# Foldable camera quadcopter drone

## Who it is for
- First-time pilots who want pictures from the air and a drone that travels in a jacket pocket.
- A consumer brand sells it through general shops and has it made under contract. Returns cost more than spares, so a broken blade must be replaceable at home with one hand tool.

## Targets
- Volume: 100,000 a year.
- Folded: at most 140 × 110 × 75 mm. It folds by hand and stays as set, in flight and in the pocket.
- Take-off mass: at most 200 g with battery. No payload.
- Flight: 0.24 h (14.4 minutes) of hover on one charge.
- Full thrust: at least 1.7 times the weight at nominal battery voltage.
- Camera: 1080p, with the view steered in flight from level to straight down.
- Holds its place and height indoors, where there is no satellite signal.
- A 20 N push at any rotor leaves no permanent bend.
- Use: dry, 0 to 40 °C, light breeze.

## Works with
- Our 2.4 GHz remote control, and a phone over 2.4 GHz Wi-Fi.
- Our charging lead: micro-USB B plug, 5 V, 500 mA. Full charge within 6 hours.
- The battery is changed without tools.

## Cost and maker
- Factory cost: at most US$35, for a shop price near US$100.
- The maker moulds and assembles small electronic toys. Its moulds take at most two side slides each. Assembly is by hand, with screwdrivers and soldering irons.

## Design

## What the flight time asks of the rotors

1. **Working mass: 181 g.** That is 1.78 N, or 0.44 N for each rotor in hover. The other load cases are full throttle, the 20 N push (20 × 0.0745 = 1.5 N m at a front fold) and daily folding.

2. **Propellers 122 mm across.** Four discs cover 0.047 m², so ideal hover power is 1.78^1.5 / √(2 × 1.2 × 0.047) = 7.1 W. With 86 mm propellers the area halves and that power rises by a factor of 1.41. The shafts would then take 22 W instead of 15.7, and 0.24 h would need (22 + 6.3) × 0.24 = 6.8 Wh, more than the cell below holds. Larger ones need longer arms. Front and rear rotors already pass with about 6 mm between tips.

3. **Direct-drive brushless motors.** A brushed motor is cheaper, but it needs a gear for this propeller and its brushes wear. The bought 1504 outrunner of 4,300 rpm/V gives 2.2 mN m per ampere. Hover at 7,350 rpm takes 2.3 A, or 5.1 mN m against 6 lasting. The limit of 10,700 rpm and 4.5 A takes 10 mN m, its peak. Two 1.5 × 4 × 2 mm ball bearings carry each shaft.

4. **One lithium polymer cell, 1.8 Ah.** The power budget is 22 W: 15.7 W at the shafts, 3.0 W in the windings and the rest in electronics. Over 0.24 h that is 5.3 Wh, 79 % of the cell's 6.7 Wh. Two cells in series would need a step-up charger on a 5 V lead, and balancing. One cell charges directly.

## Getting four arms past each other

5. **Front arms high, rear arms low, fold axes leaning 8°.** Front arms fold rearward, rear arms forward. With upright axes the tops of the rear blade roots would stand at 21 + 4.8 + 11.2 + 3.8 = 40.8 mm, and the front beams' undersides at 31 mm, so they would collide. Raising the front arms further would clear them, but body and legs would grow too. Instead the body sits 8° nose-down and the axes lean with it. A front motor then rises 74.5 × sin 8° × (sin 28.8° + sin 84°) = 15 mm as it folds, and a rear motor sinks 14 mm.

6. **Hubs moulded with the arms.** Each is a cone 10 mm across and 6.8 mm high, trapped between two shells. Its 9° taper exceeds the lean, so it leaves a straight mould. Greased ABS on ABS with about 0.1 mm play a side suits a joint moved by hand, and costs no bearing.

7. **A sprung detent, not a lock.** At full throttle the leaning axis turns 0.94 N of thrust into 0.94 × 0.0745 × cos 29° × sin 8° = 8.5 mN m. Motor torque adds 10, so about 0.02 N m must be held. An acetal leaf presses a nose with 55° flanks into a notch, for an estimated 0.1 N m. Solid stops end the travel.

8. **Arms as open ABS channels with screwed covers.** Leads are laid in from below. The channel is only 3.6 mm wide in the neck, where bending is greatest, which leaves thick walls there. It widens at 20° into the beam. The front covers carry the legs.

## One narrow body for pack, boards and camera

9. **The battery slides in at the tail.** A belly door would take the place of the video board and its vents. The pack is 28.8 mm wide, with 1.1 mm above the cell for swelling. A moulded tongue latches it. The charger board sits in the pack.

10. **Boards above and below the pack.** The main board, with four motor bridges, lies over it behind the nose intake. The video board hangs face down beneath it, over 27 vents.

11. **A downward camera and a barometer hold position.** Satellite positioning fails indoors.

12. **Tilt through gears.** A servo in line with the head would need 22.4 + 16.2 = 38.6 mm, and the body there is 36.4 mm wide. So a 2 g servo lies behind the head and drives it by 26 and 32 teeth of module 0.5, turning 111° for 90° of tilt. Its 20 mN m becomes 25 at the head. A foam washer that steadies the head within the gears' play drags with about 3, which leaves 22. A stabilised gimbal would cost more.

13. **Hinged PA6 blades on shoulder screws.** Spin throws them out, and they fold along the arm. A 1.5 mm key changes them. Pips under the clockwise blades and their arms tell the hands apart.

## Leads that must fold and tilt

- Three leads from each motor run along the arm and up through the hollow hub, so folding mostly twists them.
- They are soldered into the main board from above.
- The front camera's ribbon arches to the tilt axis, where its length hardly changes.

## Making

- **ABS, injection moulded:** hull, frame, top shell, grille, belly cover, arms, covers, camera housings and battery case. Moulding suits the volume. ABS is cheap, and it cements well. General walls are 1.2 mm with 1° draft, and 1.0 to 1.1 mm in the battery case. Hull and grille need two slide pins; the frame, each camera bracket half and each front arm need one slide.
- **Acetal, moulded:** detent leaves and gears, for spring and low wear.
- **PA6, moulded:** blades. **PC, moulded:** the light bar, which must diffuse light.
- **Steel C10C, cold headed and thread rolled:** blade screws, which then get a dry locking patch.
- **FR4 boards:** etched, placed and reflowed. **Foam pieces:** die cut.
- **Bought:** motors, servo, cameras, cell, connector, switch, lamps, antennas, lead sleeves and other screws.

## Assembly and service

1. Build each arm: motor, leads, lamp (front arms only), cover.
2. Fit floor camera, antenna and video board to the hull.
3. Drop in the rear arms and detents, then screw down the frame.
4. Build the camera unit and screw it on from the front.
5. Drop in the front arms and detents.
6. Seat the battery plug and main board, then connect the leads from above.
7. Add the grille, solder its lamps' leads, then add the top shell.
8. Plug in the ribbons through the belly and close its cover.
9. Cement the battery pack's lid on and let it dry, slide the pack in, and fit the blades last.

The belly cover gives access to the video board. With the battery out, four screws from below free the top shell.

## Check against the brief

- **100,000 a year:** moulding suits it; line rate to be tested.
- **Folded size:** met, about 122 × 96 × 67 mm against at most 140 × 110 × 75 mm.
- **Folds by hand, stays set:** to be tested. Creep may cut the detent to an estimated 0.06 N m, against 0.02 needed.
- **Mass:** to be confirmed by weighing; 181 g is calculated, against at most 200 g.
- **Hover time:** to be tested; the budget closes at 79 % of the cell.
- **Thrust:** to be tested. The speed ratio gives (10,700 / 7,350)² = 2.1 on a full cell; the estimate at 3.7 V is 1.9.
- **Camera:** met, 1080p and 0 to 90°, with stops 5° beyond. It is not stabilised.
- **Indoor hold:** to be tested.
- **20 N push:** to be tested; the estimate at yield is 25 N.
- **Environment:** to be tested, mainly board heat at full throttle and flight in a light breeze. Nothing is sealed.
- **Remote and phone:** both antennas are fitted; range to be tested.
- **Charging:** to be tested; 1.8 Ah / 0.4 A = 4.5 h plus the final taper.
- **Battery change:** met, no tools.
- **Blade change:** met, one key. Plain screws would need fresh thread lock each time, and a pilot who forgets it can have a blade fly off. The screws therefore carry a dry locking patch, and every spare blade comes with a new one, which adds a little to its price. A pilot who puts the old screw back still runs that risk. It stays open: the patch's hold on reuse has to be tested, and if it is too weak, the screw needs a lock that can be used again.
- **Slides:** met, two at most.
- **Hand assembly with screwdrivers and soldering irons:** met. A welded battery case would need an ultrasonic welder, so its lid is cemented by hand; the bond has to be drop-tested, and drying takes time on the line.
- **Cost:** not costed; parts, moulding and assembly have to be priced against US$35 before release. ABS, plain fold bearings and a single tilt axis serve it.

Folding order: blades must be stowed and the rear arms folded first.

Open hazard: firmware alone keeps motor current under the connector's 20 A; there is no fuse, only the cell's protection board. A firmware fault could overheat the connector, so that board must carry full throttle and cut off before the connector suffers. This need is missed: full throttle draws 4 × 4.5 = 18 A, only 2 A below the connector's limit. The spread and delay of the cut-off, and what the connector bears above 20 A, have to be worked out and tested before the current is set. The belly cover clears the ground by only 3 mm at its front, so thick carpet can choke the vents.

The model below still has no set cut-off for the protection board, which holds up its release.

design.py (build123d, millimetres) builds the pieces and their assembly, and ends with product, the parts list, where each made piece names the folder of its shop programs. Part 1 of 3:

FILE: design.py
import math
from functools import cache

from build123d import *


# ---------------------------------------------------------------- general
WALL = 1.2
DRAFT = 1.0
RIB_DRAFT = 0.6
SHUT_OFF = 3  # lean of the edges along which the mould's halves meet
GAP = 0.1  # between mouldings that sit side by side
END_PLAY, LEAD_IN = 0.15, 0.3
BOSS_D, PILOT_D, CLEAR_D, WELL_D = 3.8, 1.35, 2.0, 4.0  # for 1.7 thread-forming screws
PILOT_DEPTH = 4.8
SCREW_D, SCREW_L, SCREW_HEAD_D, SCREW_HEAD_H = 1.7, 5, 3.2, 1.4
SMALL_SCREW_D, SMALL_HEAD_D, SMALL_HEAD_H, SMALL_PILOT_D = 1.4, 2.7, 1.15, 1.1
LED_D, LED_FLANGE_D, LED_FLANGE_H, LED_H, LED_PITCH, LED_LEAD = 3, 3.8, 1, 5.2, 2.54, 0.9  # T-1 lamp, leads cut short

# ---------------------------------------------------------------- body, in its own frame, which sits nose-down
RAKE = 8
BELLY_Z, SEAM_Z, DECK_Z, FLOOR_Z, SHOULDER_Z = 10.5, 18.8, 28.8, 35, 46.6
SIDE_X, HULL_FRONT_Y, TAIL_Y = 18.3, -37, 48
RAMP_Y = (-10, -4)  # from the frame's front floor down to its deck
SPONSON_Y, SPONSON_TOP_Y = 20, 24.2  # where the sponson leaves the side, on the hull and on the frame
NICK_W, NICK_DEPTH, NICKS_Y = 1.1, 0.8, (28.3, 30.2, 32.1)
SPONSON = [(29, 26, 1), (28.2, 37.4, 1.5), (16, TAIL_Y, 1.5)]
NOSE = [(0, -61.8, 55), (17.7, -56.6, 4), (27.1, -46.4, 6)]
SHOULDER = [(28.5, -36, 30), (29.8, -12.6, 1), (SIDE_X, -2)]
LAMP_REAR_Y = -45.5  # the grille wraps round the nose as far as this
SHELL_RIM = [(-64, 51), (-44, SHOULDER_Z), (-2.5, SHOULDER_Z), (6, DECK_Z + WALL), (60, DECK_Z + WALL)]
BEAD, BEAD_Y = 0.8, (SPONSON_TOP_Y, 36)  # on the top shell, where it meets the sponson
PILASTER, PILASTER_KNEE_Z = [(SIDE_X - 1, 13), (19.1, 17), (19.1, 21.4), (SIDE_X - 1, 21.4)], 21.5  # ahead of the sponson; it fades out above its knee
SHELL_TAIL = [(SIDE_X, 36.5, 2), (12.8, 46.6, 2), (0, 48.6, 60)]
# y, crown z, deck edge x and z, z at which the chamfer meets the side
SPINE = [(-63, 50.2, 17, 48.9, 45), (-50, 53, 17, 51.7, 47), (-37, 53.9, 17, 52.5, 47), (-24, 53.3, 16.6, 52, 46), (-11, 51.9, 15.8, 50.7, 44), (2, 50.2, 14.8, 49.1, 43),
         (15, 48.4, 13.8, 47.4, 42.7), (27, 46.6, 13, 45.7, 42.5), (39, 44.2, 12.3, 43.5, 41.6), (51, 41.4, 11.8, 40.8, 39)]
# y, z of the crease, ridge x and z, z of the outer edge
RIDGE = [(-62, 49.2, 17.5, 49.7, 43), (-53, 51.3, 18.2, 51.9, 44.6), (-44, 52.3, 20.4, 53.4, 46), (-35, 52.6, 22.2, 54.1, 46.6), (-25, 52.2, 22.8, 53.8, 47), (-16, 51.3, 22.2, 52.9, 47.3),
         (-7, 50.3, 19.6, 51.4, 47.3), (3, 49, 17.2, 49.6, 46)]
CREASE_X, RIDGE_OUT_X = 15.8, 31
SHOULDER_FACET = [(18, -5.5, 51.2), (29.8, -12.8, 48), (18.5, -1.6, 47.5)]
CHIN = [(12, -46, FLOOR_Z), (0, -57, 44.3), (0, -46, FLOOR_Z)]
CHIN_CORNER = [(12, -46, FLOOR_Z), (27, -30, FLOOR_Z), (26.5, -46, 41)]
SCOOP_X, SCOOP_Y, SCOOP_Z, INTAKE_H, INTAKE_BEVEL = 11.2, -54, 35.8, 3.6, 0.5
GRILLE_T, CELL_PITCH, CELL_WEB, CELL_RISE, CELL_DEPTH = 1.6, 3.2, 0.4, 1.1, 0.4  # the cells are blind
CELL_ROWS = (3, 3, 3, 3, 3, 4, 2)  # in each column, from the middle outward
CELL_TOP_Z, CELL_SAG, CELL_FAN = 49.15, 0.0032, 0.0005  # the rows droop with the shell's rim, and fan out with the chin
GRILLE_FIELD = [(13, 44.9), (17.2, 44.1), (20, 48.9), (13, 50)]  # it ends at a slanted bar beside each headlamp
BEZEL, LAMP_RING_R = [(-3.9, -1.5), (-1.6, 2.5), (3, 1.7), (3.2, -2.6), (-1.6, -3)], 2.3  # round the headlamp
HEADLAMP = (22, -48.2, 45.2)  # seat of the lamp's flange
GRILLE_PEG, PEG_D, EAR_Z, EAR_W = (11.5, -51), 2, 47, 5
BUTTON_Y, BUTTON_D, BUTTON_NECK, BUTTON_ROOT_Y = -1.2, 7.6, 3.4, 5.6
BUTTON_SLIT = 1
BUTTON_PLAY, BUTTON_NECK_T, BUTTON_ROOT_Z, BUTTON_SLOPE = 0.3, 0.95, 49.7, 7.8  # the neck is thinned from beneath
PLUNGER_Y, PLUNGER_D = BUTTON_Y - 0.3, 1.8  # it swings back onto the switch's middle
LIGHT_Y, LIGHT_L, LIGHT_W, LIGHT_TOP_Z, LIGHT_SLOPE, LIGHT_SEAT_Z = 18.3, 21, 5.4, 48.4, 8.4, 44.6
NOSE_SCREW, NOSE_BOSS_Z = (22, -37), 43.5  # frame to top shell
TAIL_SCREW, TAIL_BOSS_Z = (7, 41), 32  # frame to top shell
HULL_SCREW = (14.8, -33.9)  # frame to hull
SPONSON_SCREW, SPONSON_BOSS_Z = (16.9, 42.9), 13.4  # hull to frame
FOOT_X, FOOT_Y, FOOT_ROOT, FOOT_TIP = 8.4, 32, (5, 11), (3.6, 6)
HATCH_X, HATCH_FRONT_Y, HATCH_REAR_Y = 13.5, -18.5, 24  # the video board's bay, open to the belly
BAY_ROOF_Z, BAY_ROOF_T, BAY_ROOF_END_Y = 13, 1, 21  # parts the bay from the battery
LANE_X, LANE_FRONT_Y, LANE_TOP_Z = 9, -25.4, 17.1  # the way of ribbons, leads and air into the bay
TUB_FRONT_Y, TUB_Z, TUB_LEAN, TUB_RIBS_Y = -26.2, 6.7, 8, (3, 15)  # the belly cover
HATCH_SCREW, HATCH_TAB_X, HATCH_TAB_W, HATCH_TAB_L = (11.3, -22.2), 6, 4, 1.4
VENT_W, VENT_PITCH, VENT_L, VENT_COUNT, VENT_ROWS = 1.3, 2.8, 10, 9, (-10, 2, 14)

# ---------------------------------------------------------------- arm folds
HUB_R, HUB_H, HUB_BORE_R, TRUNNION_R, TRUNNION_H, STUB_H = 5, 6.8, 3, 3, 2.2, 2
HUB_TAPER = RAKE + 1  # lets the leaning hub leave a straight mould
FOLDED = 84  # from abeam
RING_R, WIRE_SLOT, RING_TIE_W = 4.2, 2.8, 4.6  # the front ring is one with the shell's rim over that width
RIB_T, HUB_PAD_T, STOP_H, CROSS_BEAM_Y, CROSS_BEAM_H = 0.9, 1.1, 3, -30.4, 4  # what carries the hubs
DECK_RIBS_Y, DECK_RIB_H = (25.6, 35.8), 3.6
NOTCH_DEPTH, PRELOAD, NOSE_TIP, NOSE_FLANK, NOSE_RISE = 0.4, 0.2, 0.6, 55, 0.6
LEAF_X, LEAF_T, LEAF_MID_T, LEAF_L, LEAF_H, LEAF_SPAN, NOSE_H = -6.25, 0.8, 1, 16, 6.6, 14.2, 5
CUP_D, CUP_H, MOTOR_SEAT, COVER_T, ARM_CHAMFER = 19.6, 8.4, 4.8, 1.1, 1.6
NECK_CHANNEL, FLARE, SLEEVE_D, SLEEVE_WALL, SLEEVE_L = 3.6, 20, 3.1, 0.25, 2.4
COVER_WELL_H, SKIRT_T, MOTOR_SCREW_L, MOTOR_SCREW_Z = 2.6, 1, 4, 2.6
# pivot: the hub's underside, in the body's frame; base: the cup's underside over the floor;
# flank: half the neck's width where it meets its stop when folded; cover and hollow: where the cover and the beam's hollow begin; flare: where the neck's thick walls begin to thin
# beam: x along the arm, width, top over the base; ramp: x, underside over the base
# The rear beam blends up just clear of the sponson's corner, which it passes as it folds, and a gusset under its root joins it to the hub
ARMS = {
    "front": dict(pivot=(23.3, -23.2, FLOOR_Z + WALL + END_PLAY), sweep=-29, length=74.5, base=31, neck=19, flank=HUB_R, cover=5.8, hollow=12, flare=13.2, screws=(27, 53),
                  beam=[(9.5, 7, 6.2), (12, 10.6, 8.4), (17, 11, 9.9), (63, 11, 8.9), (69, 11, 8.2)], ramp=[(-20, 0)]),
    "rear": dict(pivot=(23.5, 31.5, BELLY_Z + WALL + END_PLAY), sweep=29.5, length=69.5, base=21, neck=10, flank=4.7, cover=13, hollow=9.2, flare=16, screws=(26, 48),
                 beam=[(6.9, 7, 1.7), (7.5, 8.2, 2.7), (8.1, 9, 4), (8.6, 9.3, 5.6), (9.2, 9.4, 6.7), (12, 9.6, 7.1), (17, 10, 8.7), (58, 10, 9), (64, 10, 8.2)],
                 ramp=[(-20, -9), (1.9, -9), (11.3, 0.4), (15, 0.4), (17, 0)]),
}
ARM_LAMP_X, ARM_LAMP_Z = 40, 3.9
LEG_ROOT, LEG_TIP = (3.2, -1.5, 7, 9.4), (3.6, -3.2, 3.6, 5.2)  # centre from the motor's axis, length along and across the arm

# ---------------------------------------------------------------- motors and blades
BELL_D, BELL_H, MOTOR_H, BELL_TOP_T = 19, 7.3, 11.2, 2
STATOR_D, STACK, STACK_Z, SLOTS, POLES, AIR_GAP, MAGNET_T = 15, 4, 4.2, 9, 12, 0.2, 1  # size 1504
MOTOR_BASE_D, MOTOR_BASE_T, MOTOR_PCD, MOTOR_THREAD, MOTOR_TUBE_D, MOTOR_TUBE_H = 15, 2, 11, 1.6, 5.6, 8.6
SHAFT_D, BEARING_D, BEARING_H = 1.5, 4, 2  # bearing 681X
LEAD_R = 6  # where the leads go down through the cup's floor
PIN_R, ROOT_D, ROOT_H, BLADE_EDGE, BLADE_PLAY = 5.2, 7.8, 3.8, 0.5, 0.2
PIN_D, PIN_L, PIN_HEAD_D, PIN_HEAD_H, PIN_THREAD_L, PIN_RELIEF = 2.6, 2.8, 3.6, 1, 2, 0.35
# from the pin: span, leading edge, trailing edge, height of the leading edge, pitch angle, thickness
BLADE = [(2.4, 2.2, -2.2, 2.8, 10, 1.5), (7, 4.8, -4, 3.4, 14, 1.4), (13, 7.2, -7.2, 3.9, 14, 1.3), (20, 7.6, -9.3, 3.9, 14.5, 1.2), (29, 6.9, -9.8, 3.5, 13.5, 1.1),
         (38, 6, -8.8, 3.1, 12, 1), (47, 5.1, -7.2, 2.8, 10.5, 0.9), (55.5, 4.1, -5.2, 2.5, 9, 0.8)]
CAMBER_STATIONS, CAMBER = (0, 0.15, 0.4, 0.7, 1), (0, 0.6, 1, 0.72, 0)
BLADE_SWING = (128, 124)  # back and forward, until it meets the other blade's root
STOW_SPLAY = 6
PIP_D, PIP_H, BLADE_PIP, ARM_PIP_X = 1.6, 0.4, (7, 0.4, 1.4), 37  # a pip under each clockwise blade and under its arm
# arm, side (+1 left), turn (+1 counter-clockwise from above), where the first blade points; neighbours have blades of opposite hands
ROTORS = {"front left": ("front", 1, -1, 54), "front right": ("front", -1, 1, 106), "rear left": ("rear", 1, 1, 153), "rear right": ("rear", -1, -1, 124)}

# ---------------------------------------------------------------- camera
TILT_Y, TILT_Z, TILT_RANGE = -53.3, 22.8, 90
HEAD_W, HEAD_H, HEAD_FACE, HEAD_SPLIT, HEAD_CORNER = 22.4, 14.6, 9.6, 2, 2.6
LENS_X, LENS_RING_D, LENS_D = -5.2, 7.2, 5
CAMERA_W, CAMERA_H, BARREL_H = 8, 3.4, 2.2  # 8 x 8 module
HEAD_SCREW_X, HEAD_BOSS_D, SPIGOT_D, FORK_T, FORK_H = 2.2, 4.6, 3.2, 1.2, 6.4  # the head's screw clamps the sector by its fork
CHEEK_X, CHEEK_ROUND = 12.4, 0.8
AXLE_D, AXLE_L, AXLE_PLAY, COLLAR_D = 3, 1.7, 0.12, 4
WASHER_D, WASHER_T, WASHER_SEAT = 8.4, 2, 0.3  # foam, squeezed by a quarter: its drag of 3 N mm keeps the head still within the gears' play
LUG_R, LUG_T, OVER_TRAVEL = 4.2, 1.2, 5  # the head's stops lie that many degrees beyond its range
BRACKET_FRONT_Y, BRACKET_TOP_Z = -44.4, FLOOR_Z - 0.4
CHEEK = [(-58.8, 17, 1), (HULL_FRONT_Y, 15.6), (HULL_FRONT_Y, BRACKET_TOP_Z), (BRACKET_FRONT_Y, BRACKET_TOP_Z), (BRACKET_FRONT_Y, 30), (-60.2, 30, 6)]
CHEEK_SEAM, SEAM_W, SEAM_DEPTH = [(-36.5, 24.3), (-41.6, 19.7), (-45, 15.5)], 0.4, 0.15
BRACKET_SCREW, BRACKET_WELL_D = (15.3, 26.8), 2.9
WELL_MOUTH_Y = -56.8  # the well's upper edge ends in a land
MODULE, SECTOR_TEETH, PINION_TEETH, BACKLASH, GEAR_X, GEAR_W = 0.5, 32, 26, 0.04, 5.4, 2
MESH_ANGLE = 9  # of the line of centres, over the body's y
SERVO_L, SERVO_W, SERVO_H, SERVO_TOP_X, SPLINE_D, SPLINE_FLAT, SPLINE_L = 16, 8.2, 16.2, 3.8, 3.9, 3.1, 3.4  # 2 g class
RIBBON_X, RIBBON_W = -5.2, 7  # its neck; the 12.5 tail is laid in, never threaded
FLOW_Y = -30.4  # downward camera

# ---------------------------------------------------------------- battery and boards
CELL_SIZE, CELL_Y, TERRACE = (26, 62, 11), 18.8, (4, 4)  # length and height of the sealed end with the protection board
PACK_X, PACK_FRONT_Y, PACK_REAR_Y, PACK_Z, PACK_SPLIT_Z, PACK_TOP_Z, PACK_WALL, LID_T = 14.4, -19.4, 51.2, 14.3, 25, DECK_Z - 0.3, 1.1, 1
CELL_Z = PACK_Z + PACK_WALL  # the cell has a tenth of its thickness free above it, to swell
GRIP_X, GRIP_Y, GRIP_RIBS_Y = 9.3, 55.5, (52.6, 54.1)
SKID_X, SKID_Y, SKID_H = 11, (38, 47), 0.2  # on the lid; they keep the pack down on its latch
HEEL_X, HEEL_Y, HEEL_Z = 7.8, 28.2, BELLY_Z + WALL + 0.2
TONGUE_W, TONGUE_T, LATCH_ROOT_Y, THUMB_Y, THUMB_Z, THUMB_W = 11, (1.7, 1.15), 30.2, (48.6, 53.2), 8.8, 9  # it frees with about 5 N
LATCH_W, LATCH_Y, LATCH_BARB, LATCH_RAMP, LATCH_PLAY = 6, 45.2, 1.1, 18, 0.4
LATCH_LIFT = 5.8  # degrees that free it
RAIL_X, RAIL_RIBS_Y, RAIL_LEAD_IN = 13.6, (-8, 4, 16), 8
GUIDE_X, GUIDE_END_Y, GUIDE_TOP_Z = PACK_X + 0.2, 40.6, 18
PLUG_W, PLUG_H, PLUG_T, SOCKET_L, CONTACT_X, CONTACT_T, CONTACT_L = 11, 6, 2.8, 5, 2.5, 0.6, 4
CONTACT_H = (3, 2.2)  # plus and minus, so that the pair mates one way only
CHARGER_W, CHARGER_H = 26, 11.8
PLUG_Z = CELL_Z + CHARGER_H / 2
USB_AT, USB_OPENING = (8.9, -0.4), (3.4, 8.4)  # micro-USB B, upright on the charger board
CHARGER_CHIP, CHARGE_LAMP, THERMISTOR_PAD = (-9.4, 0), (-9.4, 3.2), (-6.1, -2.2)
BOARD_Z, BOARD_T = 37.6, 1
BOARD = [(13, -37.5, 1.5), (13, -17.6, 0.5), (10.8, -17.6, 1), (10.8, -12.8, 1), (13, -12.8, 0.5), (13, -10, 1), (15.5, -6.5, 1), (15.5, 35, 1.5)]  # notched for two leads
BOARD_SCREWS = [(9.8, -34), (12.3, 8)]
SWITCH_W, SWITCH_H, SWITCH_STEM_D, SWITCH_TRAVEL = 5.2, 1.5, 2, 0.25  # TL3342
LEAD_D, LEAD_PITCH = 0.7, 3.9  # each hole lies beside its own pair of switches
LEAD_HOLE_D, BATTERY_HOLE_D, FINE_HOLE_D = 0.9, 1.6, 0.5
MOTOR_PADS = {"front": (11.3, -23.7), "rear": (13.5, 28.3)}  # the middle one of three
BATTERY_PADS = (2.2, -22)
ARM_LAMP_PADS, HEADLAMP_PADS, FINE_PITCH = (10.7, -30.5), (4.8, -35.8), 1.6
SERVO_PLUG, VIDEO_PLUG, PLUG_PITCH, PLUG_TOP = (-6, -15.2), (5.6, -15.2), 1, 6.3  # JST SH, upright on the board
BAROMETER, FOAM = (-9, -1.2), (5, 5, 3)
LIGHT_LEDS = (LIGHT_Y - 5, LIGHT_Y + 5)
RADIO_PAD, ANTENNA_L = (0, -35.8), 29  # a quarter wave at 2.44 GHz, in insulated wire
VIDEO_Z, VIDEO_T, VIDEO_BOARD = BAY_ROOF_Z - 1, 0.8, [(13, -18, 1), (13, 20, 1)]  # it hangs by its back, its parts toward the vents
VIDEO_PADS, WIFI_SOCKET, CAMERA_SOCKET, FLOW_SOCKET, SOCKET_MOUTH = (11.2, -13.8), (8, 9), (-2.4, -12.6), (7.6, -4.4), 4.4  # in the body's frame
VIDEO_LEAD = (("red", "+5V", "VIN"), ("black", "GND", "GND"), ("yellow", "TX", "RX"), ("white", "RX", "TX"))  # pins 1 to 4: colour, net on the main board, net on the video board
WIFI_ANTENNA, WIFI_ANTENNA_Y = (0.2, 5.5, 20), -28  # upright on the hull's side, 16 ahead of the cell

BODY = Rot(RAKE, 0, 0)
SIDES = (1, -1)
FAR = 150


# ================================================================ sketching aids
def tan(angle):
    return math.tan(math.radians(angle))


def polar(r, angle):
    return r * math.cos(math.radians(angle)), r * math.sin(math.radians(angle))


def both(half):
    """A whole outline from its left half, given from nose to tail."""
    return [*half, *((-p[0], *p[1:]) for p in reversed(half) if p[0])]


def twin(x, *rest):
    return [(s * x, *rest) for s in SIDES]


def rect(x0, x1, y0, y1, r=0):
    return [(x0, y0, r), (x1, y0, r), (x1, y1, r), (x0, y1, r)]


def centred(x, y, w, h, r=0):
    return rect(x - w / 2, x + w / 2, y - h / 2, y + h / 2, r)


def outline(points, inset=0.0, least_r=0.25):
    """The face inside corners (x, y[, radius]), drawn in by inset."""
    if sum(a[0] * b[1] - b[0] * a[1] for a, b in zip(points, [*points[1:], points[0]])) < 0:
        points = points[::-1]
    spots, corners = [Vector(*p[:2]) for p in points], []
    for k, p in enumerate(spots):
        u, v = (p - spots[k - 1]).normalized(), (spots[(k + 1) % len(spots)] - p).normalized()
        turn = math.atan2(u.cross(v).Z, u.dot(v))
        inward = Vector(-(u + v).Y, (u + v).X).normalized()
        p += inward * (inset / math.cos(turn / 2))
        if len(points[k]) > 2 and points[k][2]:
            r = max(points[k][2] - inset * math.copysign(1, turn), least_r)
            leg = r * abs(math.tan(turn / 2))
            corners.append((p - u * leg, p + inward * math.copysign(r / math.cos(turn / 2) - r, turn), p + v * leg))
        else:
            corners.append((p,))
    edges = []
    for corner, following in zip(corners, [*corners[1:], corners[0]]):
        edges += [Edge.make_three_point_arc(*corner)] if len(corner) > 1 else []
        edges.append(Edge.make_line(corner[-1], following[0]))
    return Face(Wire(edges))


def drafted(points, start, end, draft=DRAFT, inset=0.0, plane=Plane.XY):
    """The outline at start, extruded to end; it narrows on the way by draft, or widens if that is negative."""
    foot, way = plane.offset(start), plane.z_dir * math.copysign(1, end - start)
    prism = Solid.extrude(foot * outline(points, inset, 0.25 + abs(end - start) * tan(max(draft, 0))), way * abs(end - start))
    walls = [face for face in prism.faces() if abs(face.normal_at().dot(way)) < 0.5]
    return prism.draft(walls, Plane(foot.origin, z_dir=way), draft) if draft else prism


def post(at, d, start, end, draft=RIB_DRAFT, plane=Plane.XY):
    """A round boss, or the pin for a hole: d across at start, narrowing toward end."""
    height = abs(end - start)
    foot = Plane(plane.from_local_coords((*at[:2], start)), x_dir=plane.x_dir, z_dir=plane.z_dir * math.copysign(1, end - start))
    return Solid.make_cone(d / 2, d / 2 - height * tan(draft), height, foot) if draft else Solid.make_cylinder(d / 2, height, foot)


def side_profile(line, to_z, plane=Plane.YZ):
    """All that lies between a line seen from the side and the level to_z."""
    return drafted([*line, (line[-1][0], to_z), (line[0][0], to_z)], -FAR, FAR, 0, plane=plane)


def facet(points, lift=0.0):
    """The plane through three points, facing up."""
    a, b, c = map(Vector, points)
    normal = (b - a).cross(c - a).normalized()
    return Plane(a, z_dir=normal * math.copysign(1, normal.Z)).offset(lift)


def pair(shape):
    return [shape, shape.mirror(Plane.YZ)]


FRONT_VIEW = Plane.XZ  # sketches in x and z; its normal points to the nose


# ================================================================ arm folds
def open_angle(end):
    """The arm's bearing about its fold axis, from abeam."""
    return math.degrees(math.atan(tan(ARMS[end]["sweep"]) * math.cos(math.radians(RAKE))))


def folded_angle(end):
    return -math.copysign(FOLDED, ARMS[end]["sweep"])


def arm_place(end, side=1):
    x, y, z = ARMS[end]["pivot"]
    return Pos((BODY * Pos(side * x, y, z)).position) * Rot(0, 0, 90 - side * (90 - ARMS[end]["sweep"]))


def arm_base(end):
    """The cup's underside, in the arm's own frame."""
    return ARMS[end]["base"] - arm_place(end).position.Z


def hub_plane(end):
    return Plane(arm_place(end).inverse() * BODY * Pos(ARMS[end]["pivot"]) * Rot(0, 0, open_angle(end)))


def arm_sweep(end, start):
    """The way of the arm's neck through the shell's wall; one of its flanks stops the open arm."""
    x, y, _ = ARMS[end]["pivot"]
    first, last = sorted((open_angle(end), folded_angle(end)))
    flank = lambda angle, side, reach: tuple(a + b + c for a, b, c in zip((x, y), polar(HUB_R, angle + side * 90), polar(reach, angle)))
    way = [flank(first, -1, 0), flank(first, -1, 24), flank((first + last) / 2, 0, 24), flank(last, 1, 24), flank(last, 1, 0)]
    return drafted(way, start, start + 14, -SHUT_OFF)


def hub_seat(end):
    """The stub that a hub turns on, and the two slotted posts for its detent leaf; one of them stops the folded arm."""
    with BuildPart() as seat:
        add(post((0, 0), 2 * (HUB_BORE_R - GAP), -END_PLAY, STUB_H, HUB_TAPER))
        for s in SIDES:
            near, far = LEAF_SPAN / 2, LEAF_L / 2 + WALL
            stop = lambda y: y / tan(FOLDED) - ARMS[end]["flank"] / math.sin(math.radians(FOLDED))
            add(drafted([(LEAF_X - 1.6, s * near), (stop(near), s * near), (stop(far), s * far), (LEAF_X - 1.6, s * far)], -END_PLAY, LEAF_H - 0.6, RIB_DRAFT))
    return Pos(ARMS[end]["pivot"]) * seat.part


def hub_seat_cores(end):
    x, y, z = ARMS[end]["pivot"]
    return [post((x, y), HUB_BORE_R, z - END_PLAY - WALL - HUB_PAD_T, z, HUB_TAPER),
            drafted(centred(x + LEAF_X + GAP, y, LEAF_T + 2 * GAP, LEAF_L + 2 * GAP), z - END_PLAY, z + LEAF_H + 3, -RIB_DRAFT)]


def hub_ring(end, roof):
    """The upper bearing, open inboard for the leads between two ribs that keep the detent down."""
    x, y, z = ARMS[end]["pivot"]
    z += HUB_H + END_PLAY
    with BuildPart() as ring:
        add(post((x, y), 2 * RING_R, z, roof, -RIB_DRAFT))
        add(drafted(rect(x + LEAF_X - 0.6, x, y - WIRE_SLOT / 2 - 1.1, y + WIRE_SLOT / 2 + 1.1), z, roof, -RIB_DRAFT))
        mouth = 2 * (TRUNNION_R + GAP - END_PLAY * tan(HUB_TAPER))
        add(post((x, y), mouth, z, z + TRUNNION_H, HUB_TAPER), mode=Mode.SUBTRACT)
        add(post((x, y), mouth - 2 * TRUNNION_H * tan(HUB_TAPER), z + TRUNNION_H, roof), mode=Mode.SUBTRACT)
        add(drafted(rect(x + LEAF_X - 2, x, y - WIRE_SLOT / 2, y + WIRE_SLOT / 2), z, roof, RIB_DRAFT), mode=Mode.SUBTRACT)
    return ring.part


def rib(a, b, start, end, t=RIB_T):
    """A straight rib from a to b, t thick at its free edge, which lies at start."""
    dx, dy = polar(t / 2, math.degrees(math.atan2(b[1] - a[1], b[0] - a[0])) + 90)
    return drafted([(a[0] + dx, a[1] + dy), (a[0] - dx, a[1] - dy), (b[0] - dx, b[1] - dy), (b[0] + dx, b[1] + dy)], start, end, -RIB_DRAFT)


def beside_hub(end, r, angle):
    x, y, _ = ARMS[end]["pivot"]
    dx, dy = polar(r, angle)
    return x + dx, y + dy


def detent_wedge(depth, rear, blunt=0.0, turn=0.0):
    """The detent's nose or its notch from above, depth into the hub's rim; blunt cuts the tip back along the flanks."""
    tip, foot = depth - HUB_R, NOSE_TIP / 2 + NOSE_RISE / tan(NOSE_FLANK)
    half = [(tip - blunt, NOSE_TIP / 2 + blunt / tan(NOSE_FLANK)), (tip - NOSE_RISE, foot), (rear, foot + (tip - NOSE_RISE - rear) * tan(2))]
    return [tuple(Vector(*corner).rotate(Axis.Z, turn))[:2] for corner in (*half, *((x, -y) for x, y in reversed(half)))]


def make_detent():
    """A leaf on two supports, thickest where it bends most; its nose leans with the hub's cone."""
    face = LEAF_X + LEAF_T / 2
    back = [(face - LEAF_T, LEAF_L / 2), (face - LEAF_T, LEAF_SPAN / 2 - 0.3), (face - LEAF_MID_T, 2)]
    with BuildPart() as leaf:
        add(drafted(detent_wedge(NOTCH_DEPTH + PRELOAD, face), 0, NOSE_H, -HUB_TAPER))
        add(drafted([(face, LEAF_L / 2), *back, *((x, -y) for x, y in reversed(back)), (face, -LEAF_L / 2)], -END_PLAY, LEAF_H, 0))
    return leaf.part


# ================================================================ arms
@cache
def under_arm(end, lift=0.0):
    """All that lies below the arm: the hub's plane, then the ramp and the flat underside."""
    arm, base = ARMS[end], arm_base(end)
    with BuildPart() as below:
        add(side_profile([(x, base + z) for x, z in (*arm["ramp"], (FAR, 0))], -FAR, FRONT_VIEW))
        add(drafted(rect(-40, 2.4 * arm["neck"], -60, 60), 0, -60, 0, plane=hub_plane(end)))
    return Pos(0, 0, lift) * below.part


@cache
def beam(end, wall=0.0):
    base, low = arm_base(end), min(arm_base(end), 0) - 4
    with BuildPart() as part:
        for k, (x, width, top) in enumerate(ARMS[end]["beam"]):
            if wall and x < ARMS[end]["hollow"]:
                continue
            half, top, corner = width / 2 - wall, base + top - wall, ARM_CHAMFER - wall * 0.6
            lean = lambda z: (base - z) * tan(DRAFT) * (0.8 if wall else 1)
            side = [(half + lean(low), low), (half + lean(top - corner), top - corner), (half - corner, top)]
            with BuildSketch(Plane.YZ.offset(x + (wall * 0.9 if k < len(ARMS[end]["beam"]) - 2 else 0))):
                add(outline(both(side)))
        loft(ruled=True)
    return part.part


def channel(end, start, narrow, full):
    """The arm's open underside, seen from below, by its half widths: narrow in the neck, where the arm bends most."""
    arm = ARMS[end]
    half = [(start, narrow), (arm["flare"], narrow), (arm["flare"] + (full - narrow) / tan(FLARE), full), (arm["length"], full)]
    return [*((x, -y) for x, y in half), *reversed(half)]


def motor_screws(end):
    return [(ARMS[end]["length"] + x, y) for x, y in (polar(MOTOR_PCD / 2, 120 * k) for k in range(3))]


def leg_screws(end):
    """The motor's two inboard screws also clamp a leg."""
    return motor_screws(end)[1:] if end == "front" else []


def lamp_seat():
    """How far the arm lamp's flange lies ahead of the arm's middle."""
    return ARMS["front"]["beam"][-1][1] / 2 - WALL - 2.2


@cache
def arm_room(end, more=0.0):
    """The hollow of beam, cup, neck and hub, wider all round by more."""
    arm, base, hub, wall = ARMS[end], arm_base(end), hub_plane(end), WALL - more
    motor, seat, half = (arm["length"], 0), base + MOTOR_SEAT, arm["beam"][-1][1] / 2 - wall - 0.03
    with BuildPart() as room:
        add(beam(end, wall))
        add(drafted(channel(end, 0, NECK_CHANNEL / 2 + more, half + 1), -2, 16, DRAFT), mode=Mode.INTERSECT)
        add(post(motor, CUP_D - 2 * more, base - 8, base + 12), mode=Mode.SUBTRACT)
        add(post(motor, CUP_D - 2 * wall, base, seat - wall, DRAFT))
        add(drafted(rect(arm["length"] - CUP_D / 2 - 2, arm["length"] - 5, -half, half), base, seat - wall, DRAFT))
        add(post((0, 0), 2 * (HUB_BORE_R + more), 0, HUB_H + TRUNNION_H, HUB_TAPER, hub))
        neck = drafted(rect(0, arm["hollow"] + 2, -NECK_CHANNEL / 2 - more, NECK_CHANNEL / 2 + more), -2, 9, DRAFT)
        add(neck.split(hub.offset(HUB_H - wall), Keep.BOTTOM))
    return room.part


@cache
def left_arm(end):
    arm, base, hub = ARMS[end], arm_base(end), hub_plane(end)
    motor, seat = (arm["length"], 0), base + MOTOR_SEAT
    with BuildPart() as part:
        # hub, neck and trunnion
        with BuildSketch(hub):
            Circle(HUB_R)
            Rectangle(arm["neck"], 2 * HUB_R, align=(Align.MIN, Align.CENTER))
        extrude(amount=HUB_H, taper=HUB_TAPER)
        add(post((0, 0), 2 * TRUNNION_R, HUB_H, HUB_H + TRUNNION_H, HUB_TAPER, hub))
        if end == "rear":  # an upright land meets the stop with its whole face
            add(drafted([(-0.5, HUB_R - 1), (7, HUB_R - 1), (7, HUB_R), (1, HUB_R)], 0, STOP_H, 0, plane=hub))
        for angle in (open_angle(end), folded_angle(end)):
            add(drafted(detent_wedge(NOTCH_DEPTH, -HUB_R - 1, -GAP, -angle), 0, HUB_H, -HUB_TAPER, plane=hub), mode=Mode.SUBTRACT)
        # beam and motor cup
        add(beam(end))
        add(post(motor, CUP_D, base, base + CUP_H, DRAFT))
        add(under_arm(end), mode=Mode.SUBTRACT)
        add(arm_room(end), mode=Mode.SUBTRACT)
        add([post(motor, CUP_D - 2 * WALL - 0.3, base + CUP_H + 2, seat, DRAFT), post(motor, BELL_D + 1, base + CUP_H, base + CUP_H + 2, -30)], mode=Mode.SUBTRACT)
        add([post(at, 3.5, seat - WALL, base + MOTOR_SCREW_Z, DRAFT) for at in motor_screws(end) if at not in leg_screws(end)])
        add([post(at, CLEAR_D, seat, base + MOTOR_SCREW_Z, 0) for at in motor_screws(end)], mode=Mode.SUBTRACT)
        add(post(motor, BEARING_D + 0.6, seat, seat - WALL, 0), mode=Mode.SUBTRACT)
        add(drafted(centred(arm["length"] - LEAD_R, 0, 3.2, 4, 1), seat, seat - WALL, 0), mode=Mode.SUBTRACT)
        # bosses for the cover
        for x in arm["screws"]:
            add(post((x, 0), BOSS_D, base + COVER_WELL_H, base + 12, -RIB_DRAFT) & beam(end, WALL / 2))
            add(post((x, 0), PILOT_D, base + COVER_WELL_H, base + COVER_WELL_H + PILOT_DEPTH), mode=Mode.SUBTRACT)
        if end == "front":
            add(drafted(rect(ARM_LAMP_X - 2.4, ARM_LAMP_X + 2.4, -lamp_seat() - 2.8, -lamp_seat()), base + COVER_T + 0.2, base + 12, -RIB_DRAFT) & beam(end, WALL / 2))
            add(post((ARM_LAMP_X, base + ARM_LAMP_Z), LED_D + GAP, 0, 8, 0, FRONT_VIEW), mode=Mode.SUBTRACT)
    return part.part


@cache
def left_cover(end, clockwise=False):
    arm, base = ARMS[end], arm_base(end)
    with BuildPart() as part:
        add(drafted(channel(end, HUB_R + 0.6, NECK_CHANNEL / 2 - GAP, arm["beam"][-1][1] / 2 - WALL), base - 8, base + 6, 0, GAP + 0.05))
        add(post((arm["length"], 0), CUP_D - 2 * WALL - 2 * GAP, base - 8, base + 6, 0))
        add(under_arm(end, COVER_T), mode=Mode.INTERSECT)
        split(bisect_by=Plane.YZ.offset(arm["cover"]))
        for x in arm["screws"]:
            add(post((x, 0), WELL_D + 1.8, base, base + COVER_WELL_H, DRAFT))
        if end == "front":  # a skirt in the cup, open for the leads, takes the leg's load
            motor, top, skirt = (arm["length"], 0), base + MOTOR_SEAT - WALL, CUP_D - 2 * WALL - 2 * GAP
            ring = post(motor, skirt, base + COVER_T, top, DRAFT) - post(motor, skirt - 2 * SKIRT_T, base + COVER_T, top, -RIB_DRAFT)
            add(ring - drafted(centred(arm["length"] - skirt / 2, 0, 6, 4), base + COVER_T, top, -DRAFT))
            add([post(at, WELL_D + 1.5, base + COVER_T, top, DRAFT) for at in leg_screws(end)])
        add(under_arm(end), mode=Mode.SUBTRACT)
        if clockwise:
            add(post((ARM_PIP_X, 0), PIP_D + 1, base, base - PIP_H, 30))
        for x in arm["screws"]:
            add([post((x, 0), WELL_D, base - 1, base + COVER_WELL_H - COVER_T), post((x, 0), CLEAR_D, base, base + COVER_WELL_H, 0)], mode=Mode.SUBTRACT)
        for at in leg_screws(end):
            add([post(at, WELL_D - 0.4, base, base + MOTOR_SCREW_Z), post(at, CLEAR_D, base, base + MOTOR_SEAT, 0)], mode=Mode.SUBTRACT)
        if end == "front":
            floor = base - arm["base"]
            section = lambda leg, z, wall: Pos(arm["length"], 0, z) * outline(centred(*leg, leg[2] * 0.42), wall)
            loft([section(LEG_ROOT, base, 0), section(LEG_TIP, floor, 0)], ruled=True)
            fillet(part.edges().group_by(Axis.Z)[0], 0.8)
            loft([section(LEG_ROOT, base + COVER_T, COVER_T), section(LEG_TIP, floor + 2.5, COVER_T)], ruled=True, mode=Mode.SUBTRACT)
    return part.part


def mirrored(shape):
    with BuildPart() as part:
        add(shape)
        mirror(about=Plane.XZ, mode=Mode.REPLACE)
    return part.part


def make_front_left_arm():
    return left_arm("front")


def make_front_right_arm():
    return mirrored(left_arm("front"))


def make_rear_left_arm():
    return left_arm("rear")


def make_rear_right_arm():
    return mirrored(left_arm("rear"))


def make_left_leg_cover():
    return left_cover("front", clockwise=True)


def make_right_leg_cover():
    return mirrored(left_cover("front"))


def make_rear_left_cover():
    return left_cover("rear")


def make_rear_right_cover():
    return mirrored(left_cover("rear", clockwise=True))


# ================================================================ blades
def camber_line(row, rise=0.0, swell=0.0):
    """Five points from the leading to the trailing edge; rise lifts them all, swell the middle."""
    span, lead, trail, height, pitch, _ = row
    chord = lead - trail
    return [Vector(span, lead - t * chord, height - t * chord * tan(pitch) + rise + bulge * (0.035 * chord + swell))
            for t, bulge in zip(CAMBER_STATIONS, CAMBER)]


@cache
def left_blade(pip=False):
    with BuildPart() as blade:
        sections = []
        for row in BLADE:
            top, under = (camber_line(row, s * BLADE_EDGE / 2, s * (row[5] - BLADE_EDGE) / 2) for s in SIDES)
            skins = [Edge.make_spline(line, parameters=CAMBER_STATIONS) for line in (top, under)]
            sections.append(Face(Wire([*skins, Edge.make_line(top[0], under[0]), Edge.make_line(top[-1], under[-1])])))
        loft(sections)
        add(post((0, 0), ROOT_D, 0, ROOT_H, 0))
        if pip:
            add(post(BLADE_PIP, PIP_D, BLADE_PIP[2] + 1.1, BLADE_PIP[2], 10))
        add(post((0, 0), PIN_D + BLADE_PLAY, 0, ROOT_H, 0), mode=Mode.SUBTRACT)
        add(post((0, 0), PIN_HEAD_D + 0.3, PIN_L - BLADE_PLAY, ROOT_H, 0), mode=Mode.SUBTRACT)
    return blade.part


def make_ccw_blade():
    return left_blade()


def make_cw_blade():
    return mirrored(left_blade(pip=True))


def make_blade_screw():
    with BuildPart() as screw:
        Cylinder(PIN_D / 2, PIN_L, align=(Align.CENTER, Align.CENTER, Align.MIN))
        add(post((0, 0), MOTOR_THREAD, 0, -PIN_THREAD_L, 0))
        add(post((0, 0), PIN_HEAD_D, PIN_L, PIN_L + PIN_HEAD_H, 0))
        with BuildSketch(Plane.XY.offset(PIN_L + PIN_HEAD_H)):
            RegularPolygon(0.75, 6, major_radius=False)  # 1.5 hexagon socket
        extrude(amount=-0.8, mode=Mode.SUBTRACT)
    return screw.part


# ================================================================ motor, bought
def make_motor_base():
    with BuildPart() as base:
        with BuildSketch():
            Circle(MOTOR_BASE_D / 2)
            with PolarLocations(MOTOR_BASE_D / 2, 3, 60):
                Circle(3.4, mode=Mode.SUBTRACT)
            with PolarLocations(MOTOR_PCD / 2, 3):
                Circle(MOTOR_THREAD / 2, mode=Mode.SUBTRACT)
        extrude(amount=MOTOR_BASE_T)
        add(post((0, 0), MOTOR_TUBE_D, 0, MOTOR_TUBE_H, 0))
        add(post((0, 0), BEARING_D - 1, 0, MOTOR_TUBE_H, 0), mode=Mode.SUBTRACT)
        add([post((0, 0), BEARING_D, 0, BEARING_H + 0.6, 0), post((0, 0), BEARING_D, MOTOR_TUBE_H - BEARING_H, MOTOR_TUBE_H, 0)], mode=Mode.SUBTRACT)
    return base.part


@cache
def make_stator_core():
    with BuildPart() as core:
        with BuildSketch(Plane.XY.offset(STACK_Z)):
            Circle(STATOR_D / 2)
            Circle(STATOR_D / 2 - 0.6, mode=Mode.SUBTRACT)
            with PolarLocations(STATOR_D / 2, SLOTS):
                Rectangle(2, 1.2, mode=Mode.SUBTRACT)
            Circle(MOTOR_TUBE_D / 2 + 1)
            with PolarLocations(STATOR_D / 2 - 2.2, SLOTS, 180):
                Rectangle(3.8, 1.2)
            Circle(MOTOR_TUBE_D / 2, mode=Mode.SUBTRACT)
        extrude(amount=STACK)
    return core.part


def make_windings():
    with BuildPart() as coils:
        for k in range(SLOTS):
            with BuildSketch(Plane.YZ.rotated((0, 0, 180 + 360 * k / SLOTS)).offset(MOTOR_TUBE_D / 2 + 1.1)):
                with Locations((0, STACK_Z + STACK / 2)):
                    RectangleRounded(2.6, STACK + 1.5, 1.1)
                    Rectangle(1.2, STACK, mode=Mode.SUBTRACT)
            extrude(amount=2.8)
        with BuildSketch(Plane.XY.offset(STACK_Z - 1)):  # the joins between the coils
            Circle(5)
            Circle(4.2, mode=Mode.SUBTRACT)
        extrude(amount=0.6)
    return coils.part


def make_motor_bearing():
    with BuildPart() as bearing:
        with BuildSketch():
            Circle(BEARING_D / 2)
            Circle(SHAFT_D / 2 + 0.02, mode=Mode.SUBTRACT)
        extrude(amount=BEARING_H)
    return bearing.part


def make_magnets():
    with BuildPart() as ring:
        with BuildSketch(Plane.XY.offset(STACK_Z)):
            Circle(STATOR_D / 2 + AIR_GAP + MAGNET_T)
            Circle(STATOR_D / 2 + AIR_GAP, mode=Mode.SUBTRACT)
            with PolarLocations(STATOR_D / 2 + AIR_GAP, POLES):
                Rectangle(1.4, 0.7, mode=Mode.SUBTRACT)
        extrude(amount=STACK)
    return ring.part


def make_bell():
    with BuildPart() as bell:
        add(post((0, 0), BELL_D, MOTOR_H - BELL_H, MOTOR_H, 0))
        chamfer(bell.edges().group_by(Axis.Z)[-1], 0.4)
        add(post((0, 0), STATOR_D + 2 * (AIR_GAP + MAGNET_T), MOTOR_H - BELL_H, MOTOR_H - BELL_TOP_T, 0), mode=Mode.SUBTRACT)
        with BuildSketch(Plane.XY.offset(MOTOR_H)):
            for sx in SIDES:
                for sy in SIDES:
                    add(outline([(sx * x, sy * y, 0.5) for x, y in (polar(3.4, 34), polar(8.2, 20), polar(8.5, 40), polar(8.2, 60), polar(3.4, 60))]))
            with Locations(*twin(PIN_R, 0)):
                Circle(MOTOR_THREAD / 2)
            with Locations(*((0, s * r) for s in SIDES for r in (4.4, 7.2))):
                Circle(0.55)
        extrude(amount=-BELL_TOP_T, mode=Mode.SUBTRACT)
        add([post(at, MOTOR_THREAD + 0.15, MOTOR_H, MOTOR_H - PIN_RELIEF, 0) for at in twin(PIN_R, 0)], mode=Mode.SUBTRACT)
        add(post((0, 0), SHAFT_D + 1, MOTOR_TUBE_H + 0.05, MOTOR_H, 0))
        add(post((0, 0), SHAFT_D, -0.4, MOTOR_H, 0))
        add(post((0, 0), SHAFT_D + 1.3, 0.25, 0.55, 0))  # clip
    return bell.part


# ================================================================ top shell
def shell_plan():
    return both([*NOSE, *SHOULDER, *SHELL_TAIL])


@cache
def shell_form(wall=0.0):
    """The top shell's outer body, or with wall the room inside it; it runs on below the rim."""
    low = DECK_Z - 4
    with BuildPart() as ridge:
        for y, crease, x, z, edge in RIDGE:
            inner = (CREASE_X - 4, crease - 4 * (z - crease) / (x - CREASE_X))
            with BuildSketch(FRONT_VIEW.offset(-y)):
                with BuildLine():
                    Polyline((RIDGE_OUT_X, edge), (RIDGE_OUT_X, low + 14), (inner[0], low + 14), inner, (x, z))
                    SagittaArc((x, z), (RIDGE_OUT_X, edge), 0.5)
                make_face()
        loft()
    shoulder = (Pos(0, 0, -1.12 * wall) * ridge.part).split(facet(SHOULDER_FACET, -wall), Keep.BOTTOM)
    with BuildPart() as form:
        for y, crown, x, z, side in SPINE:
            beyond = (SIDE_X + 1, side - (z - side) / (SIDE_X - x))
            edge, foot = ((px - 0.6 * wall, pz - wall) for px, pz in ((x, z), beyond))
            with BuildSketch(FRONT_VIEW.offset(-y)):
                with BuildLine():
                    Polyline(edge, foot, (foot[0], low), (-foot[0], low), (-foot[0], foot[1]), (-edge[0], edge[1]))
                    ThreePointArc((-edge[0], edge[1]), (0, crown - wall), edge)
                make_face()
        loft()
        add(pair(shoulder))
        add(drafted(shell_plan(), DECK_Z - 2, 60, DRAFT, wall - 0.05), mode=Mode.INTERSECT)
    return form.part


def light_bar_outline(more=0.0):
    return centred(0, LIGHT_Y, LIGHT_W + 2 * more, LIGHT_L + 2 * more, LIGHT_W / 2 + more - 0.3)


def crown_plane(y, z, slope):
    return Plane((0, y, z), x_dir=(1, 0, 0), z_dir=(0, tan(slope), 1))

def make_top_shell():
    roof = 58
    with BuildPart() as inside:
        add(pair(hub_ring("front", roof)))
        # ribs tie each ring to the other, to its screw boss and to the rim
        on_ring, (x, y, _) = RING_R - 0.6, ARMS["front"]["pivot"]
        for side, edge in ((1, SHOULDER_Z + 0.2), (-1, SHOULDER_Z + 1.6)):
            across = y + side * (WIRE_SLOT / 2 + 0.6)
            add(rib((-x - LEAF_X, across), (x + LEAF_X, across), edge, roof, 1))
        for angle, to in ((-95, NOSE_SCREW), (95, beside_hub("front", 16, 95))):
            add(pair(rib(beside_hub("front", on_ring, angle), to, SHOULDER_Z + GAP, roof)))
        add(pair(rib(beside_hub("front", RING_R - 1, 0), beside_hub("front", 8, 0), SHOULDER_Z + GAP, roof, RING_TIE_W)))
        for at in twin(*NOSE_SCREW):
            add(post(at, BOSS_D, NOSE_BOSS_Z, roof, -RIB_DRAFT))
            add(post(at, PILOT_D, NOSE_BOSS_Z, NOSE_BOSS_Z + PILOT_DEPTH + 2), mode=Mode.SUBTRACT)
        for at in twin(*TAIL_SCREW):
            add(post(at, BOSS_D, TAIL_BOSS_Z, roof, -RIB_DRAFT))
            add(post(at, PILOT_D, TAIL_BOSS_Z, TAIL_BOSS_Z + PILOT_DEPTH + 4), mode=Mode.SUBTRACT)
        for at in twin(*GRILLE_PEG):  # keep the grille's ears down
            add(post(at, PEG_D + 2, EAR_Z + WALL + GAP, roof, -RIB_DRAFT))
            add(post(at, PEG_D + 0.2, EAR_Z + WALL + GAP, EAR_Z + 4), mode=Mode.SUBTRACT)
        add(post((0, PLUNGER_Y), PLUNGER_D, BOARD_Z + BOARD_T + SWITCH_H + BUTTON_PLAY, roof, -RIB_DRAFT))
        add(post(BAROMETER, FOAM[0], BOARD_Z + BOARD_T + FOAM[2], roof, -RIB_DRAFT))  # carries the foam, whose bare side lies on the barometer
        add(post(BAROMETER, FOAM[0] - 2, BOARD_Z + BOARD_T + FOAM[2], roof), mode=Mode.SUBTRACT)
        add(drafted(light_bar_outline(1.1), LIGHT_SEAT_Z, roof, -RIB_DRAFT))
        add(shell_form(WALL / 2), mode=Mode.INTERSECT)
    with BuildPart() as shell:
        add(shell_form())
        add(shell_form(WALL), mode=Mode.SUBTRACT)
        rim = SHELL_RIM[-1][1]
        bead = [(SIDE_X - WALL / 2, rim), (SIDE_X + BEAD, rim), (SIDE_X + BEAD - GAP, rim + BEAD + GAP, BEAD - GAP), (SIDE_X - WALL / 2, rim + BEAD + GAP)]
        add(pair(drafted(bead, -BEAD_Y[0], -BEAD_Y[1], 0, plane=FRONT_VIEW)))
        add(side_profile(SHELL_RIM, 0), mode=Mode.SUBTRACT)
        add(inside.part)
        add(drafted(light_bar_outline(GAP), LIGHT_SEAT_Z, roof, RIB_DRAFT), mode=Mode.SUBTRACT)
        # the power button is a tongue of the shell
        with BuildSketch(Plane.XY.offset(SHOULDER_Z + 1)):
            with Locations((0, BUTTON_Y)):
                Circle(BUTTON_D / 2 + BUTTON_SLIT)
                Rectangle(BUTTON_NECK + 2 * BUTTON_SLIT, BUTTON_ROOT_Y - BUTTON_Y, align=(Align.CENTER, Align.MIN))
                Circle(BUTTON_D / 2, mode=Mode.SUBTRACT)
                Rectangle(BUTTON_NECK, 10, align=(Align.CENTER, Align.MIN), mode=Mode.SUBTRACT)
        extrude(amount=5, mode=Mode.SUBTRACT)
        relief = drafted(rect(-BUTTON_NECK / 2 - 0.3, BUTTON_NECK / 2 + 0.3, BUTTON_Y + BUTTON_D / 2 - 1, BUTTON_ROOT_Y), SHOULDER_Z + 1, roof)
        add(relief.split(crown_plane(BUTTON_ROOT_Y, BUTTON_ROOT_Z - BUTTON_NECK_T, BUTTON_SLOPE), Keep.BOTTOM), mode=Mode.SUBTRACT)
    return shell.part


def make_light_bar():
    top = crown_plane(LIGHT_Y, LIGHT_TOP_Z, LIGHT_SLOPE)
    with BuildPart() as bar:
        add(drafted(light_bar_outline(), LIGHT_SEAT_Z, LIGHT_TOP_Z + 4, RIB_DRAFT))
        split(bisect_by=top, keep=Keep.BOTTOM)
        chamfer(bar.faces().sort_by(Axis.Z)[-1].edges(), 0.4)
        add(drafted(light_bar_outline(1.1), LIGHT_SEAT_Z, LIGHT_SEAT_Z - 1.1))
        add(drafted(light_bar_outline(-WALL), LIGHT_SEAT_Z - 1.1, LIGHT_TOP_Z + 4, RIB_DRAFT).split(top.offset(-1.4), Keep.BOTTOM), mode=Mode.SUBTRACT)
    return bar.part


# ================================================================ nose
def nose_plan():
    return both([*NOSE, SHOULDER[0], (29, -22, 6), (27.4, -14.6, 3), (SIDE_X, -11)])


def above_chin(shape, lift=0.0):
    for points in (CHIN, CHIN_CORNER, [(-x, y, z) for x, y, z in CHIN_CORNER]):
        shape = shape.split(facet(points, lift))
    return shape


@cache
def nose_prism(inset=0.0):
    return drafted(nose_plan(), FLOOR_Z - 5, 58, 0, inset + 0.3)


def make_nose_grille():
    x, y, z = HEADLAMP
    with BuildPart() as mesh:
        with BuildSketch(FRONT_VIEW.offset(50)):
            half, rise = (CELL_PITCH - CELL_WEB) / 2, (1 - CELL_WEB / CELL_RISE) / 2
            cell = both([(half - CELL_WEB, -rise), (half, 0), (half - CELL_WEB, rise)])
            for column in range(1 - len(CELL_ROWS), len(CELL_ROWS)):
                for row in range(CELL_ROWS[abs(column)]):
                    corners = [(column * CELL_PITCH + u, row + v) for u, v in cell]
                    add(outline([(u, CELL_TOP_Z - CELL_SAG * u**2 - v * (CELL_RISE + CELL_FAN * u**2)) for u, v in corners]))
            add(outline(both(GRILLE_FIELD)), mode=Mode.INTERSECT)
            for s in SIDES:
                add(outline([(s * (x + dx), z + dz, 0.4) for dx, dz in BEZEL]))
            with Locations(*twin(x, z)):
                RegularPolygon(LAMP_RING_R, 6, rotation=30, mode=Mode.SUBTRACT)
        extrude(amount=15)
        add(nose_prism(CELL_DEPTH), mode=Mode.SUBTRACT)
    with BuildPart() as grille:
        add(nose_prism())
        add(nose_prism(GRILLE_T), mode=Mode.SUBTRACT)
        add([post(at, LED_D + 2.2, -y, 56, -RIB_DRAFT, FRONT_VIEW) & nose_prism(1) for at in twin(x, z)])
        split(bisect_by=FRONT_VIEW.offset(-LAMP_REAR_Y))
        add(side_profile(SHELL_RIM[:3], 0), mode=Mode.INTERSECT)
        add(above_chin(nose_prism(-1)), mode=Mode.INTERSECT)
        add([drafted(centred(at[0], EAR_Z + WALL / 2, EAR_W, WALL), -at[1] - EAR_W / 2, 60, -RIB_DRAFT, 0.04, FRONT_VIEW) & nose_prism(1) for at in twin(*GRILLE_PEG)])
        add(mesh.part, mode=Mode.SUBTRACT)
        for at in twin(x, z):
            add([post(at, LED_D + GAP, -y, 60, 0, FRONT_VIEW), post(at, LED_FLANGE_D + 0.2, -y, 40, 0, FRONT_VIEW)], mode=Mode.SUBTRACT)
        add([post(at, PEG_D + GAP, EAR_Z - 1, EAR_Z + 2, 0) for at in twin(*GRILLE_PEG)], mode=Mode.SUBTRACT)
    return grille.part


# ================================================================ middle frame
def frame_underside(lift=0.0):
    """The line on which the frame lies on the hull, seen from the side."""
    shift = lift * 0.42
    return [(-FAR, FLOOR_Z + lift), (RAMP_Y[0] + shift, FLOOR_Z + lift), (RAMP_Y[1] + shift, DECK_Z + lift), (FAR, DECK_Z + lift)]


def hull_rim():
    return [*frame_underside()[:-1], (SPONSON_Y - 1, DECK_Z), (SPONSON_Y, SEAM_Z), (FAR, SEAM_Z)]


def deck_plan(front):
    return both([(SIDE_X + 0.2, front), (SIDE_X + 0.2, SPONSON_TOP_Y), *SPONSON])


def battery_mouth(top):
    return drafted(rect(-PACK_X - 0.25, PACK_X + 0.25, TAIL_Y - 8, TAIL_Y + 8), top, top - 20, -SHUT_OFF)


@cache
def nose_bowl(wall=0.0):
    """The frame's nose, or with wall the room in it."""
    with BuildPart() as bowl:
        add(above_chin(drafted(nose_plan(), SHOULDER_Z + 8, FLOOR_Z + wall, DRAFT, wall + 0.2), wall))
        add(drafted(rect(-SCOOP_X, SCOOP_X, SCOOP_Y, -44, 0.8 + wall), SCOOP_Z + wall, SHOULDER_Z + 8, -DRAFT, wall))
    return bowl.part


def grille_seat():
    with BuildPart() as seat:
        add(drafted(rect(-40, 40, -70, LAMP_REAR_Y), FLOOR_Z + 5, SHOULDER_Z + 9, -SHUT_OFF, -GAP))
        add(nose_prism(GRILLE_T + GAP), mode=Mode.SUBTRACT)
        add(above_chin(nose_prism(-6)), mode=Mode.INTERSECT)
    return seat.part
